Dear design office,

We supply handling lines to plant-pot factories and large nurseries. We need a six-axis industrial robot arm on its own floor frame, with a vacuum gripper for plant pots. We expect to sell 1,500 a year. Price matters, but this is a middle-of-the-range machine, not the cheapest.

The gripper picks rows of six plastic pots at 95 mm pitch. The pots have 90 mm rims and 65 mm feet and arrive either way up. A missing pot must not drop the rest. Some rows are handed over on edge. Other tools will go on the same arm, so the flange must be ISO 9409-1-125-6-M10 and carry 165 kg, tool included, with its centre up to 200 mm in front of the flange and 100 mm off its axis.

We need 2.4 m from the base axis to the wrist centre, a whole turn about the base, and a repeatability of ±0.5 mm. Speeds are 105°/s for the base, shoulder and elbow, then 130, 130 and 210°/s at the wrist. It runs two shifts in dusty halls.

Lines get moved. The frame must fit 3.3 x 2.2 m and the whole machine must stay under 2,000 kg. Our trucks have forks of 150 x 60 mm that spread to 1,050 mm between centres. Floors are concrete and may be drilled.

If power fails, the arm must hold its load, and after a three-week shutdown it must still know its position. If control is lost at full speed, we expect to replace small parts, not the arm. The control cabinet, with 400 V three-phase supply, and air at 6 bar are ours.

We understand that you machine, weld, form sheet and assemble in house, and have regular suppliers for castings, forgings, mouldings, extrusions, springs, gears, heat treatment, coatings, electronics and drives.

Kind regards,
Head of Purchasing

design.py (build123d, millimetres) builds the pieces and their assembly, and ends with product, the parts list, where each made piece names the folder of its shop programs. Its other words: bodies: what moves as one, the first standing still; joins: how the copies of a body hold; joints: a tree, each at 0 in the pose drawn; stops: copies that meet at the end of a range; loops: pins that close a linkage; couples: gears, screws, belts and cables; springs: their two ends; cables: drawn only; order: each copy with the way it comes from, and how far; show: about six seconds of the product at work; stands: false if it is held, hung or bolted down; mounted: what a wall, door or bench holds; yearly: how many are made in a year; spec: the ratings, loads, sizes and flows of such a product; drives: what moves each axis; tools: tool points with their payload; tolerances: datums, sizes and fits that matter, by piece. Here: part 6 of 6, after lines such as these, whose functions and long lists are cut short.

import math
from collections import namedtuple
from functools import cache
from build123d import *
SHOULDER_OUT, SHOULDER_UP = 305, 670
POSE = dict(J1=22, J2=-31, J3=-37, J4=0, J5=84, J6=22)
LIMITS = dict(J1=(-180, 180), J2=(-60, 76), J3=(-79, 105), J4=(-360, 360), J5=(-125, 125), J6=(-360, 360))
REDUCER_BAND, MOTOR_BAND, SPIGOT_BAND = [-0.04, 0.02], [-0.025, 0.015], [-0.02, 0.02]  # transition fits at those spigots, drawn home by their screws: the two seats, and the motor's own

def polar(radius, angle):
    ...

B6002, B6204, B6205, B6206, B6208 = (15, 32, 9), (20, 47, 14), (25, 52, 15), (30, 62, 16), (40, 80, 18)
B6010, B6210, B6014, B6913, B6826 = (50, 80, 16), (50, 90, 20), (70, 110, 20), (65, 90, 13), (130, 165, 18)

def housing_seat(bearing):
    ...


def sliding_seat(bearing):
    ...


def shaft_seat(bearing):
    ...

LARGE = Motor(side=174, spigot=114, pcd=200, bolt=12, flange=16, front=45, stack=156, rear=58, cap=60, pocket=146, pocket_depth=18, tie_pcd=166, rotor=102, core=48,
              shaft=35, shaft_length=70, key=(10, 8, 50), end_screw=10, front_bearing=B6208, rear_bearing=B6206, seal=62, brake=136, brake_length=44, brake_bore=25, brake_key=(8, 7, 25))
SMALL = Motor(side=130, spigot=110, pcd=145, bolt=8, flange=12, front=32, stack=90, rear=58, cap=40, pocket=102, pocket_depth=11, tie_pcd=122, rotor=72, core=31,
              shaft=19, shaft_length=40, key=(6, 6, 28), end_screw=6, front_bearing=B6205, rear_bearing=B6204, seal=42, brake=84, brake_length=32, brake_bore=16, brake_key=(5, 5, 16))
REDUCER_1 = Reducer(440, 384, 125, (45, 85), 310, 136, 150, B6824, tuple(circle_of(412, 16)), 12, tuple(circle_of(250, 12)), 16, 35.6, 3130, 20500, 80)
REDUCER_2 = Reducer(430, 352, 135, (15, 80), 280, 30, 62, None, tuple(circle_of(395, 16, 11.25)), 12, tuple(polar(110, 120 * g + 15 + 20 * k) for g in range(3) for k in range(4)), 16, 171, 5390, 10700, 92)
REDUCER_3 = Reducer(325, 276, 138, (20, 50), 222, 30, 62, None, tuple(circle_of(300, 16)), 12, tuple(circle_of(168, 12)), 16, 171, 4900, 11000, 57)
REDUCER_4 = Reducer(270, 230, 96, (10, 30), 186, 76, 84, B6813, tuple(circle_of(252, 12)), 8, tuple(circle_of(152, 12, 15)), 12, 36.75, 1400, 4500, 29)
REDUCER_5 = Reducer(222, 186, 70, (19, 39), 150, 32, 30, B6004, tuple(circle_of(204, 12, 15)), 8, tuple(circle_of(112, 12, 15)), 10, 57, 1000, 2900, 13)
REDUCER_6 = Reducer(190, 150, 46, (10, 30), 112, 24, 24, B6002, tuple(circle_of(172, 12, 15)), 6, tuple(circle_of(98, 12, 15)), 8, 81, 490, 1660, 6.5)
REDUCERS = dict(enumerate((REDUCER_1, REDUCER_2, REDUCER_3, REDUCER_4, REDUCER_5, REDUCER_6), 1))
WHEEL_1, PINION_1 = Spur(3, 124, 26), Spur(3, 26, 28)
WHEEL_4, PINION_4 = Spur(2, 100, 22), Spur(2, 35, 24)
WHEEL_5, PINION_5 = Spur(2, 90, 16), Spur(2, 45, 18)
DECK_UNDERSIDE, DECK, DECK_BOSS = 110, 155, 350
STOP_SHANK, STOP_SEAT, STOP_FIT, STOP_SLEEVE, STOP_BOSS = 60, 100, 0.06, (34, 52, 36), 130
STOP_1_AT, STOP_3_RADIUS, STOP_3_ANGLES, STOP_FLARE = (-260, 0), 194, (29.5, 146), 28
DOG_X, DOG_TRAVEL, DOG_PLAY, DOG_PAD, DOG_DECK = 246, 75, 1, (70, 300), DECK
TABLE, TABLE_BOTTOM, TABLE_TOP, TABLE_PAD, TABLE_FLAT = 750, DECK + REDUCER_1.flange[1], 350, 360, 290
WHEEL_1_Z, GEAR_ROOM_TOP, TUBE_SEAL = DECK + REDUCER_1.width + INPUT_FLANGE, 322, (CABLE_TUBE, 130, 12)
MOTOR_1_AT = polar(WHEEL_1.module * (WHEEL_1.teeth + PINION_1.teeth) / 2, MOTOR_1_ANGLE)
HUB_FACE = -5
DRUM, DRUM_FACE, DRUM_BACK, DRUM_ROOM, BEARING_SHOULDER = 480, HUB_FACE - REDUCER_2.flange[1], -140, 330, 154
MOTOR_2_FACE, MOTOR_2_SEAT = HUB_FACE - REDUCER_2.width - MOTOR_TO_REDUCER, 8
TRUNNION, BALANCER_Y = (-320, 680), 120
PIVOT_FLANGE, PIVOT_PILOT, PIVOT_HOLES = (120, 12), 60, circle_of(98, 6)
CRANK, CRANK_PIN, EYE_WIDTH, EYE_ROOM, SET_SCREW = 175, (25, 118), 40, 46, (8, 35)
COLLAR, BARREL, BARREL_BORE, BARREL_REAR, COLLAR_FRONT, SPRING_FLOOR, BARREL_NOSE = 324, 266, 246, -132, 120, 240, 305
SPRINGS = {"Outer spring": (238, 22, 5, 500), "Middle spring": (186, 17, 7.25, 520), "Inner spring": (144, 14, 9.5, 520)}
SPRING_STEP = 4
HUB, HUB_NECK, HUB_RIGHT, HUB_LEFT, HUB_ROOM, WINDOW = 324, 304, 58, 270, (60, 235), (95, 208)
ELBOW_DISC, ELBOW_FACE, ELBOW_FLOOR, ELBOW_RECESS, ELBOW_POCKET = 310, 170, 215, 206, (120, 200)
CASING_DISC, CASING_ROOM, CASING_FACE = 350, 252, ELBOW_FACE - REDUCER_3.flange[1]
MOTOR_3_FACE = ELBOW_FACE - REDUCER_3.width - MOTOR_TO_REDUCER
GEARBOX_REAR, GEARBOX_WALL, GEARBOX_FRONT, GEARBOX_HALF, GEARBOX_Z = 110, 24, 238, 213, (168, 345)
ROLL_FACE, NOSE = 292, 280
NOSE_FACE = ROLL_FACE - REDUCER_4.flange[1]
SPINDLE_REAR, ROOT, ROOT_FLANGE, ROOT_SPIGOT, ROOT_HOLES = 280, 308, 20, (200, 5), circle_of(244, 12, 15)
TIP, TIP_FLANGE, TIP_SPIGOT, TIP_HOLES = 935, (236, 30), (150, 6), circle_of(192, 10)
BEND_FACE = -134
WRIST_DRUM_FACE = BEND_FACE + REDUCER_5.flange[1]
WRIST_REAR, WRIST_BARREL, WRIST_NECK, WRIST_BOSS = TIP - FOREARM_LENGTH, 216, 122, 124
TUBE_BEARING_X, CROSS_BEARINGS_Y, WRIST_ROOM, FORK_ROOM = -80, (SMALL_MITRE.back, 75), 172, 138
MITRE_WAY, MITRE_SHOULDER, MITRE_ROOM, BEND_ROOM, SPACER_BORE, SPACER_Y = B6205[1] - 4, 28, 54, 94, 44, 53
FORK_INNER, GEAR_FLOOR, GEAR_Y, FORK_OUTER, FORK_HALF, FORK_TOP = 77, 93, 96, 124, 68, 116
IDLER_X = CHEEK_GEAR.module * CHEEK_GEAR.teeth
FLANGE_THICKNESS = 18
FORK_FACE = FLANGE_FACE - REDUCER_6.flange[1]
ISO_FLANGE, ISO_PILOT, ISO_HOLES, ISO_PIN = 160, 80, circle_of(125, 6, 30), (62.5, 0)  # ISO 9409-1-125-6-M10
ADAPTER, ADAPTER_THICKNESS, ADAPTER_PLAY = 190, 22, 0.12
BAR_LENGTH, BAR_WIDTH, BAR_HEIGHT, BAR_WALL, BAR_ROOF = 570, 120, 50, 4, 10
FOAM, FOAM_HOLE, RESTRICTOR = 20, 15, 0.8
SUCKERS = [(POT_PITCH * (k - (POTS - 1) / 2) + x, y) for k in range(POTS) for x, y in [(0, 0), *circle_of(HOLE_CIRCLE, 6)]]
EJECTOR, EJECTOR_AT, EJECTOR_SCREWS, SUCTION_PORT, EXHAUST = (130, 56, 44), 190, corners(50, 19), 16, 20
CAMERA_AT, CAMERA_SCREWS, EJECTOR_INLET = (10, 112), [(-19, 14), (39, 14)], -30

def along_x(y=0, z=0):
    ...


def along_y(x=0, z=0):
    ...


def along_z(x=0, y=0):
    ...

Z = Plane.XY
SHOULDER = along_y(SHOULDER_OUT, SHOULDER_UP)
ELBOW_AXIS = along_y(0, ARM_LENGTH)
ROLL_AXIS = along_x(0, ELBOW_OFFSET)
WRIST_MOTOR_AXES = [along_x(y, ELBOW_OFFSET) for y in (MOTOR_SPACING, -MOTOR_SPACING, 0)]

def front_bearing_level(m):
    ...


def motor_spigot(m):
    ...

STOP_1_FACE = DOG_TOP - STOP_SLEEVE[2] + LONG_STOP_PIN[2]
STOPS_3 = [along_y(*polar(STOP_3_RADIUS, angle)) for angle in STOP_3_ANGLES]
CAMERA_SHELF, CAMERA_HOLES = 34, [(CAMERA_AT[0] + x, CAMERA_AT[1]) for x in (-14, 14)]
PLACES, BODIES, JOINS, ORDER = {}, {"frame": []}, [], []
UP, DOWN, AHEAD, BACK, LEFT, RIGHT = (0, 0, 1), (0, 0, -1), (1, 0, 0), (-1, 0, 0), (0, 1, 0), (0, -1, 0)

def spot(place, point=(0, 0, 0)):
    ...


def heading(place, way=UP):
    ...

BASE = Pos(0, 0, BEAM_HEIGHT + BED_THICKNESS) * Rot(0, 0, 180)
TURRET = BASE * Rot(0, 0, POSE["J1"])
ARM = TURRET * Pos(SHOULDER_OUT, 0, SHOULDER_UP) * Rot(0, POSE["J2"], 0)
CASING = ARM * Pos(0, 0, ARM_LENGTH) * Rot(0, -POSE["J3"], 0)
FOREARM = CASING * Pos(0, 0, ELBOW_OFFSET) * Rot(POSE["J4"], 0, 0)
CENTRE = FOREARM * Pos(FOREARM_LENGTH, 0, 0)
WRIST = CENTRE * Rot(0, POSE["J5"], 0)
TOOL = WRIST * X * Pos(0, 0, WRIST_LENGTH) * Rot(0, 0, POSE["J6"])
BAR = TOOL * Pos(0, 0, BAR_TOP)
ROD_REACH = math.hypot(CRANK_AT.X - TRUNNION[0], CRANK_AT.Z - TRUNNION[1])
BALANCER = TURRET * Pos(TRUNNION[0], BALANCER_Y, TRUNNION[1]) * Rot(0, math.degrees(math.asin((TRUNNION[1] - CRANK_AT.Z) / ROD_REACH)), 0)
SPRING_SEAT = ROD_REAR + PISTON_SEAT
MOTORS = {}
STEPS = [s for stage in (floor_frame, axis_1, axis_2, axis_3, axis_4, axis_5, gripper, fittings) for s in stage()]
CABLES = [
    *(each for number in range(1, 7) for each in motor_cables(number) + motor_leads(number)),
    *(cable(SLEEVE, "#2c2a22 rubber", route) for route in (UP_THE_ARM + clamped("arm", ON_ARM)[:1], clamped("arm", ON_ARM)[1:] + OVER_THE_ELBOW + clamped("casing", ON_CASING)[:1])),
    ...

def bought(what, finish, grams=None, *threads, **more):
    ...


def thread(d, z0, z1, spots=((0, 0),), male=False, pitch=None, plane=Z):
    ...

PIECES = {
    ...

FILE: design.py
    "Camera": bought("industrial camera with lens, 12 V 3 W", "black anodised aluminium", 130, thread(3, 0, -8, [(x - CAMERA_AT[0], 0) for x, _ in CAMERA_HOLES])),
}


# ---- Motion
def hinge(name, on, moves, place, way=UP, **more):
    return {"name": name, "type": "hinge", "on": on, "moves": moves, "at": spot(place), "axis": heading(place, way), **more}


def axis(name, on, moves, place, way):
    return hinge(name, on, moves, place, way, range=[limit - POSE[name] for limit in LIMITS[name]])


def spinning(body, on, place, way=UP):
    return hinge(body, on, body, place, way)


def couple(follows, drive, ratio, follower, driver, **more):
    return {"follows": follows, "drive": drive, "ratio": ratio, "between": [name if "-" in name else f"{name}-1" for name in (follower, driver)], **more}


def reduction(follows, number, sign=1):
    return couple(follows, f"J{number}", sign * REDUCERS[number].ratio, f"Reducer {number} input gear", f"Reducer {number} carrier", unit=True)


def drive(number, rated, peak, speed, **more):
    return {"joint": f"J{number}", "by": MOTORS[number][2], "rated": rated, "peak": peak, "speed": speed, "brake": True, **more}


def rotor(number, on, way=UP):
    return spinning(f"rotor {number}", on, MOTORS[number][1], way)


def rod_reach(angle):
    return math.hypot(SHOULDER_OUT - CRANK * math.cos(math.radians(angle)) - TRUNNION[0], SHOULDER_UP + CRANK * math.sin(math.radians(angle)) - TRUNNION[1])

JOINTS = [
    axis("J1", "frame", "turret", TURRET * Pos(0, 0, DECK), UP), axis("J2", "turret", "arm", ARM, LEFT), axis("J3", "arm", "casing", CASING * Pos(0, ELBOW_FACE, 0), RIGHT),
    axis("J4", "casing", "forearm", FOREARM * Pos(ROLL_FACE, 0, 0), AHEAD), axis("J5", "forearm", "wrist", CENTRE, LEFT), axis("J6", "wrist", "flange", TOOL * Pos(0, 0, -FLANGE_THICKNESS), UP),
    spinning("input 1", "turret", TURRET * Pos(0, 0, GEAR_ROOM_TOP)), rotor(1, "turret", DOWN), rotor(2, "turret"), rotor(3, "casing"),
    spinning("input 4", "casing", FOREARM * Pos(ROLL_FACE - REDUCER_4.width, 0, 0), AHEAD), rotor(4, "casing"),
    spinning("input 5", "forearm", CENTRE * Pos(0, BEND_FACE + REDUCER_5.width, 0), LEFT), spinning("drive tube", "forearm", FOREARM * Pos(ROOT, 0, 0), AHEAD),
    rotor(5, "casing"),
    spinning("input 6", "wrist", WRIST * Pos(FORK_FACE, 0, 0), AHEAD),
    *(spinning(body, "wrist", WRIST * Pos(k * IDLER_X, GEAR_Y, 0), LEFT) for k, body in enumerate(("shaft A", "idler", "shaft C"))),
    rotor(6, "casing"),
    hinge("trunnion", "turret", "balancer", BALANCER, LEFT),
    {"name": "dog", "type": "slide", "on": "frame", "moves": "dog", "at": spot(BASE, (DOG_X, 0, DOG_DECK)), "axis": heading(BASE, LEFT), "range": [-DOG_TRAVEL, DOG_TRAVEL]},
    {"name": "rod", "type": "slide", "on": "balancer", "moves": "rod", "at": spot(BALANCER, (BARREL_NOSE, 0, 0)), "axis": heading(BALANCER, AHEAD), "range": [round(rod_reach(0) - ROD_REACH - 1), round(rod_reach(LIMITS["J2"][1]) - ROD_REACH + 1)]},
]

# Motor 5 also turns with axis 4, and motor 6 with axes 4 and 5; the controller adds those shares. Each couple is given with the axes before it at rest
COUPLES = [
    reduction("input 1", 1, -1), couple("rotor 1", "input 1", -WHEEL_1.teeth / PINION_1.teeth, "Pinion 1", "Centre gear 1"),
    reduction("rotor 2", 2), reduction("rotor 3", 3),
    reduction("input 4", 4), couple("rotor 4", "input 4", -WHEEL_4.teeth / PINION_4.teeth, "Pinion 4", "Centre gear 4"),
    reduction("input 5", 5), couple("drive tube", "input 5", -1, "Bend pinion", "Bend gear"),
    couple("rotor 5", "drive tube", -WHEEL_5.teeth / PINION_5.teeth, "Pinion 5", "Tube wheel"),
    reduction("input 6", 6), couple("shaft C", "input 6", -1, "Small mitre gear-4", "Small mitre gear-2"),
    couple("idler", "shaft C", -1, "Idler", "Cross shaft-2"), couple("shaft A", "idler", -1, "Cross shaft-1", "Idler"),
    couple("rotor 6", "shaft A", 1, "Small mitre gear-1", "Small mitre gear-3"),
]


def work(seconds, swing, shoulder, elbow, roll=0, twist=0):
    angles = dict(J1=swing, J2=shoulder, J3=elbow, J4=roll, J5=90 - shoulder + elbow, J6=twist)
    return {"move": {name: angle - POSE[name] for name, angle in angles.items()}, "seconds": seconds}


def skin(plane, z, d):
    return spot(plane.location, (*polar(d / 2, 7), z))


def held(plane, z, d, size, position=None):
    return {"at": skin(plane, z, d), "size": size, **({"position": position} if position else {})}


def registers(first, face, *others, clock=None):
    """first: the seat that is datum B, as plane, height, diameter and size. Datum A is the face that it opens from, given by its height and a radius; clock is a point on datum C."""
    return {"general": "ISO 2768-mK", "datums": [skin(first[0], face[0], 2 * face[1]), skin(*first[:3]), *[clock] * bool(clock)], "features": [held(*seat) for seat in (first, *others)]}


product = {
    "name": "Six-axis industrial robot arm with a vacuum gripper for plant pots",
    "yearly": 1500,
    "pieces": PIECES,
    "bodies": BODIES,
    "joins": JOINS,
    "joints": JOINTS,
    "couples": COUPLES,
    "loops": [{"between": ["rod", "arm"], "at": spot(ARM, (-CRANK, BALANCER_Y, 0)), "axis": heading(ARM, LEFT)}],
    "stops": [{"joint": "dog", "at": side * DOG_TRAVEL, "between": ["Stop dog-1", "Base-1"]} for side in (-1, 1)],
    "springs": [{"copy": f"{name}-1", "from": ["rod", spot(BALANCER, (SPRING_SEAT + k * SPRING_STEP, 0, 0))], "to": ["balancer", spot(BALANCER, (SPRING_FLOOR + k * SPRING_STEP, 0, 0))]} for k, name in enumerate(SPRINGS)],
    # The large motor gives 36 N m x 171 x 0.85 = 5,230 N m behind its reducer, and 2.5 times that for a second.
    "drives": [drive(1, 3100, 7800, 105), drive(2, 5200, 13000, 105), drive(3, 4900, 12250, 105),
               drive(4, 911, 2400, 130), drive(5, 911, 1960, 130, **{"with": "J4"}), drive(6, 451, 1030, 210, **{"with": "J5"})],
    "tools": [{"on": "Tool flange-1", "at": spot(TOOL), "payload_kg": 165}],
    # Rails, all from the control cabinet, through the two sockets in the base:
    #   400 V three-phase, through the power socket: one servo amplifier for each motor; 18 A rated and 45 A for a second to motors 1 to 3 (4 x 6 mm2, contacts of 60 A),
    #     7 A and 18 A to motors 4 to 6 (4 x 1.5 mm2, contacts of 25 and 30 A); motor cable to the socket on each rear shield
    #   Earth: the fourth core of each motor cable to that motor's frame, and a lead of its own to the base
    #   90 V, 0.5 A each: one brake output for each motor, two more cores in its motor cable; the brakes close without current
    #   5 V, 0.1 A each, and RS-485: encoder cable from each amplifier to the socket in each red cap; 3 V from the four D cells reach each board through a 0.5 A fuse and the same cable, and pass its diode only when the cabinet is off
    #   24 V, 2 A: tool cable to the socket on the elbow and the fused junction box, which feeds the valve (0.1 A) and the vision controller (1.3 A); the controller feeds and reads the camera
    #   Air at 6 bar: base, elbow, regulator, valve, ejector
    # The stop buttons and the fence's gate open the cabinet's contactors, which cut the 400 V and the 90 V and put braking resistors across the windings
    # The harness is of torsion cable for 360 degrees a metre, and has 0.8 m between its clamps to take axis 1
    # The loose lines have their slack in loops. A whole turn of axis 4 asks 1.25 m of those from the elbow to the box, and of axis 6, 1.55 m of the gripper's hose; both ask 2.5 m of the camera's cable
    "cables": CABLES,
    "order": ORDER + STEPS,
    "show": [work(1.2, 0, 20, -20), work(0.7, 0, 42, -14), work(0.7, 0, 15, -15), work(1.3, 75, 10, -15, 30, 90), work(0.7, 75, 25, -15, 0, 90), work(1.4, POSE["J1"], POSE["J2"], POSE["J3"], 0, POSE["J6"])],
    "stands": False,
    "mounted": ["Cross beam-1", "Cross beam-2"],  # by four floor anchors M16, which come with the floor
    # 1,300 kg of robot; frame, gripper and boxes are estimated at 250 kg. The flow is the gripper's vacuum, 0.6 bar under the room's air
    "spec": {"grams": 1550000, "volts": 400, "watts": 2500, "mates": [["Tool flange-1", "PCD 125"]],
             "flows": [{"of": "air", "bar": 0.6, "in": spot(BAR, (*SUCKERS[0], BAR_HEIGHT + FOAM - 3)), "out": spot(BAR, (EJECTOR_AT + EJECTOR[0] / 2 + 23, 0, -EJECTOR[2] / 2)), "bore": RESTRICTOR}]},
    "tolerances": {
        "Tool flange": {"general": "ISO 2768-mK", "datums": [[72, 10, FLANGE_THICKNESS], [ISO_PILOT / 2, 0, FLANGE_THICKNESS - 4]],
                        "features": [{"at": [*ISO_PIN, FLANGE_THICKNESS - 5], "size": "H7", "position": 0.03}, {"at": [ISO_PILOT / 2, 0, FLANGE_THICKNESS - 4], "size": "H7"},
                                     {"at": [ISO_FLANGE / 2, 0, FLANGE_THICKNESS / 2], "size": "h8", "position": 0.03}]},
        "Tool adapter": {"general": "ISO 2768-mK", "datums": [[85, 10, 0], [(ISO_PILOT - ADAPTER_PLAY) / 2, 0, -3]], "features": [{"at": [*ISO_PIN, 8], "size": "H7", "position": 0.03}]},
        "Base": registers((Z, DECK + 2, REDUCER_1.face, "H8"), (DECK, 100)),
        # The seats of motors 2 and 3 are bored in one clamping with their reducers' seats. With the play of both spigots, a sun gear is 0.01 + 0.015 + 0.023 off centre at worst.
        # 0.06 on the seats of a pinion's motor and of its reducer changes the gears' backlash of 0.15 by 0.04
        "Turret": registers((SHOULDER, DRUM_FACE - 10, REDUCER_2.pilot, REDUCER_BAND), (DRUM_FACE, 208), (SHOULDER, MOTOR_2_FACE + 4, LARGE.spigot, MOTOR_BAND, 0.02),
                            (Z, TABLE_BOTTOM + 10, REDUCER_1.pilot, "H8", 0.06), (along_z(*MOTOR_1_AT), TABLE_PAD - 4, LARGE.spigot, "H8", 0.06),
                            (along_z(*STOP_1_AT), STOP_1_FACE + 20, STOP_SHANK, "H7", 0.5), clock=skin(Z, TABLE_BOTTOM, 436)),
        "Elbow casing": registers((along_y(), CASING_FACE - 10, REDUCER_3.pilot, REDUCER_BAND), (CASING_FACE, 160), (along_y(), MOTOR_3_FACE + 4, LARGE.spigot, MOTOR_BAND, 0.02),
                                  (ROLL_AXIS, NOSE_FACE - 10, REDUCER_4.pilot, "H8", 0.06), *((motor, GEARBOX_REAR + 10, SMALL.spigot, "H8", 0.06) for motor in WRIST_MOTOR_AXES),
                                  *((stop, CASING_FACE - 20, STOP_SHANK, "H7", 0.5) for stop in STOPS_3), clock=skin(ROLL_AXIS, NOSE_FACE, 268)),
        "Large front shield": registers((Z, 1, motor_spigot(LARGE), SPIGOT_BAND), (0, 75), (Z, front_bearing_level(LARGE) + 9, housing_seat(LARGE.front_bearing), "JS6", 0.02)),
        "Lower arm": registers((along_y(), HUB_FACE - 2, REDUCER_2.face, "H8"), (HUB_FACE, 60), (ELBOW_AXIS, ELBOW_FACE - 2, REDUCER_3.face, "H8", 0.2), (along_y(), HUB_LEFT - 6, PIVOT_PILOT, "H8", 0.1)),
        # The journal of axis 5 is 0.01 off its reducer's axis at worst, which the floating ring's play takes up. The fork's gear centres hold to 0.04, and their backlash to 0.03
        "Wrist housing": registers((along_y(), WRIST_DRUM_FACE + 10, REDUCER_5.pilot, "H7"), (WRIST_DRUM_FACE, 108), (along_y(), FORK_INNER + 6, shaft_seat(B6913), [-0.02, 0.01], 0.02),
                                   (along_y(), SPACER_Y - 10, housing_seat(B6205), "JS6", 0.02), (along_x(), TUBE_BEARING_X - 10, sliding_seat(B6210), "JS7", 0.06),
                                   (along_x(), WRIST_REAR + 3, TIP_SPIGOT[0], "H8", 0.06), clock=skin(along_x(), WRIST_REAR, 216)),
        "Wrist fork": registers((along_x(), FORK_FACE - 5, REDUCER_6.pilot, "H7"), (FORK_FACE, 93), (along_y(), FORK_INNER + 6, sliding_seat(B6913), "JS6", 0.04),
                                (along_y(IDLER_X), FORK_INNER + 6, 20, "H7", 0.04), (along_y(2 * IDLER_X), SPACER_Y - 10, housing_seat(B6205), "JS6", 0.04), clock=skin(along_y(), FORK_OUTER, 112)),
        "Wrist cheek": registers((along_y(), BEND_FACE + 2, REDUCER_5.face, "H7"), (BEND_FACE, 40)),
        "together": [["Turret", "Side plate"], ["Wrist fork", "Wrist cheek"]],
    },
}
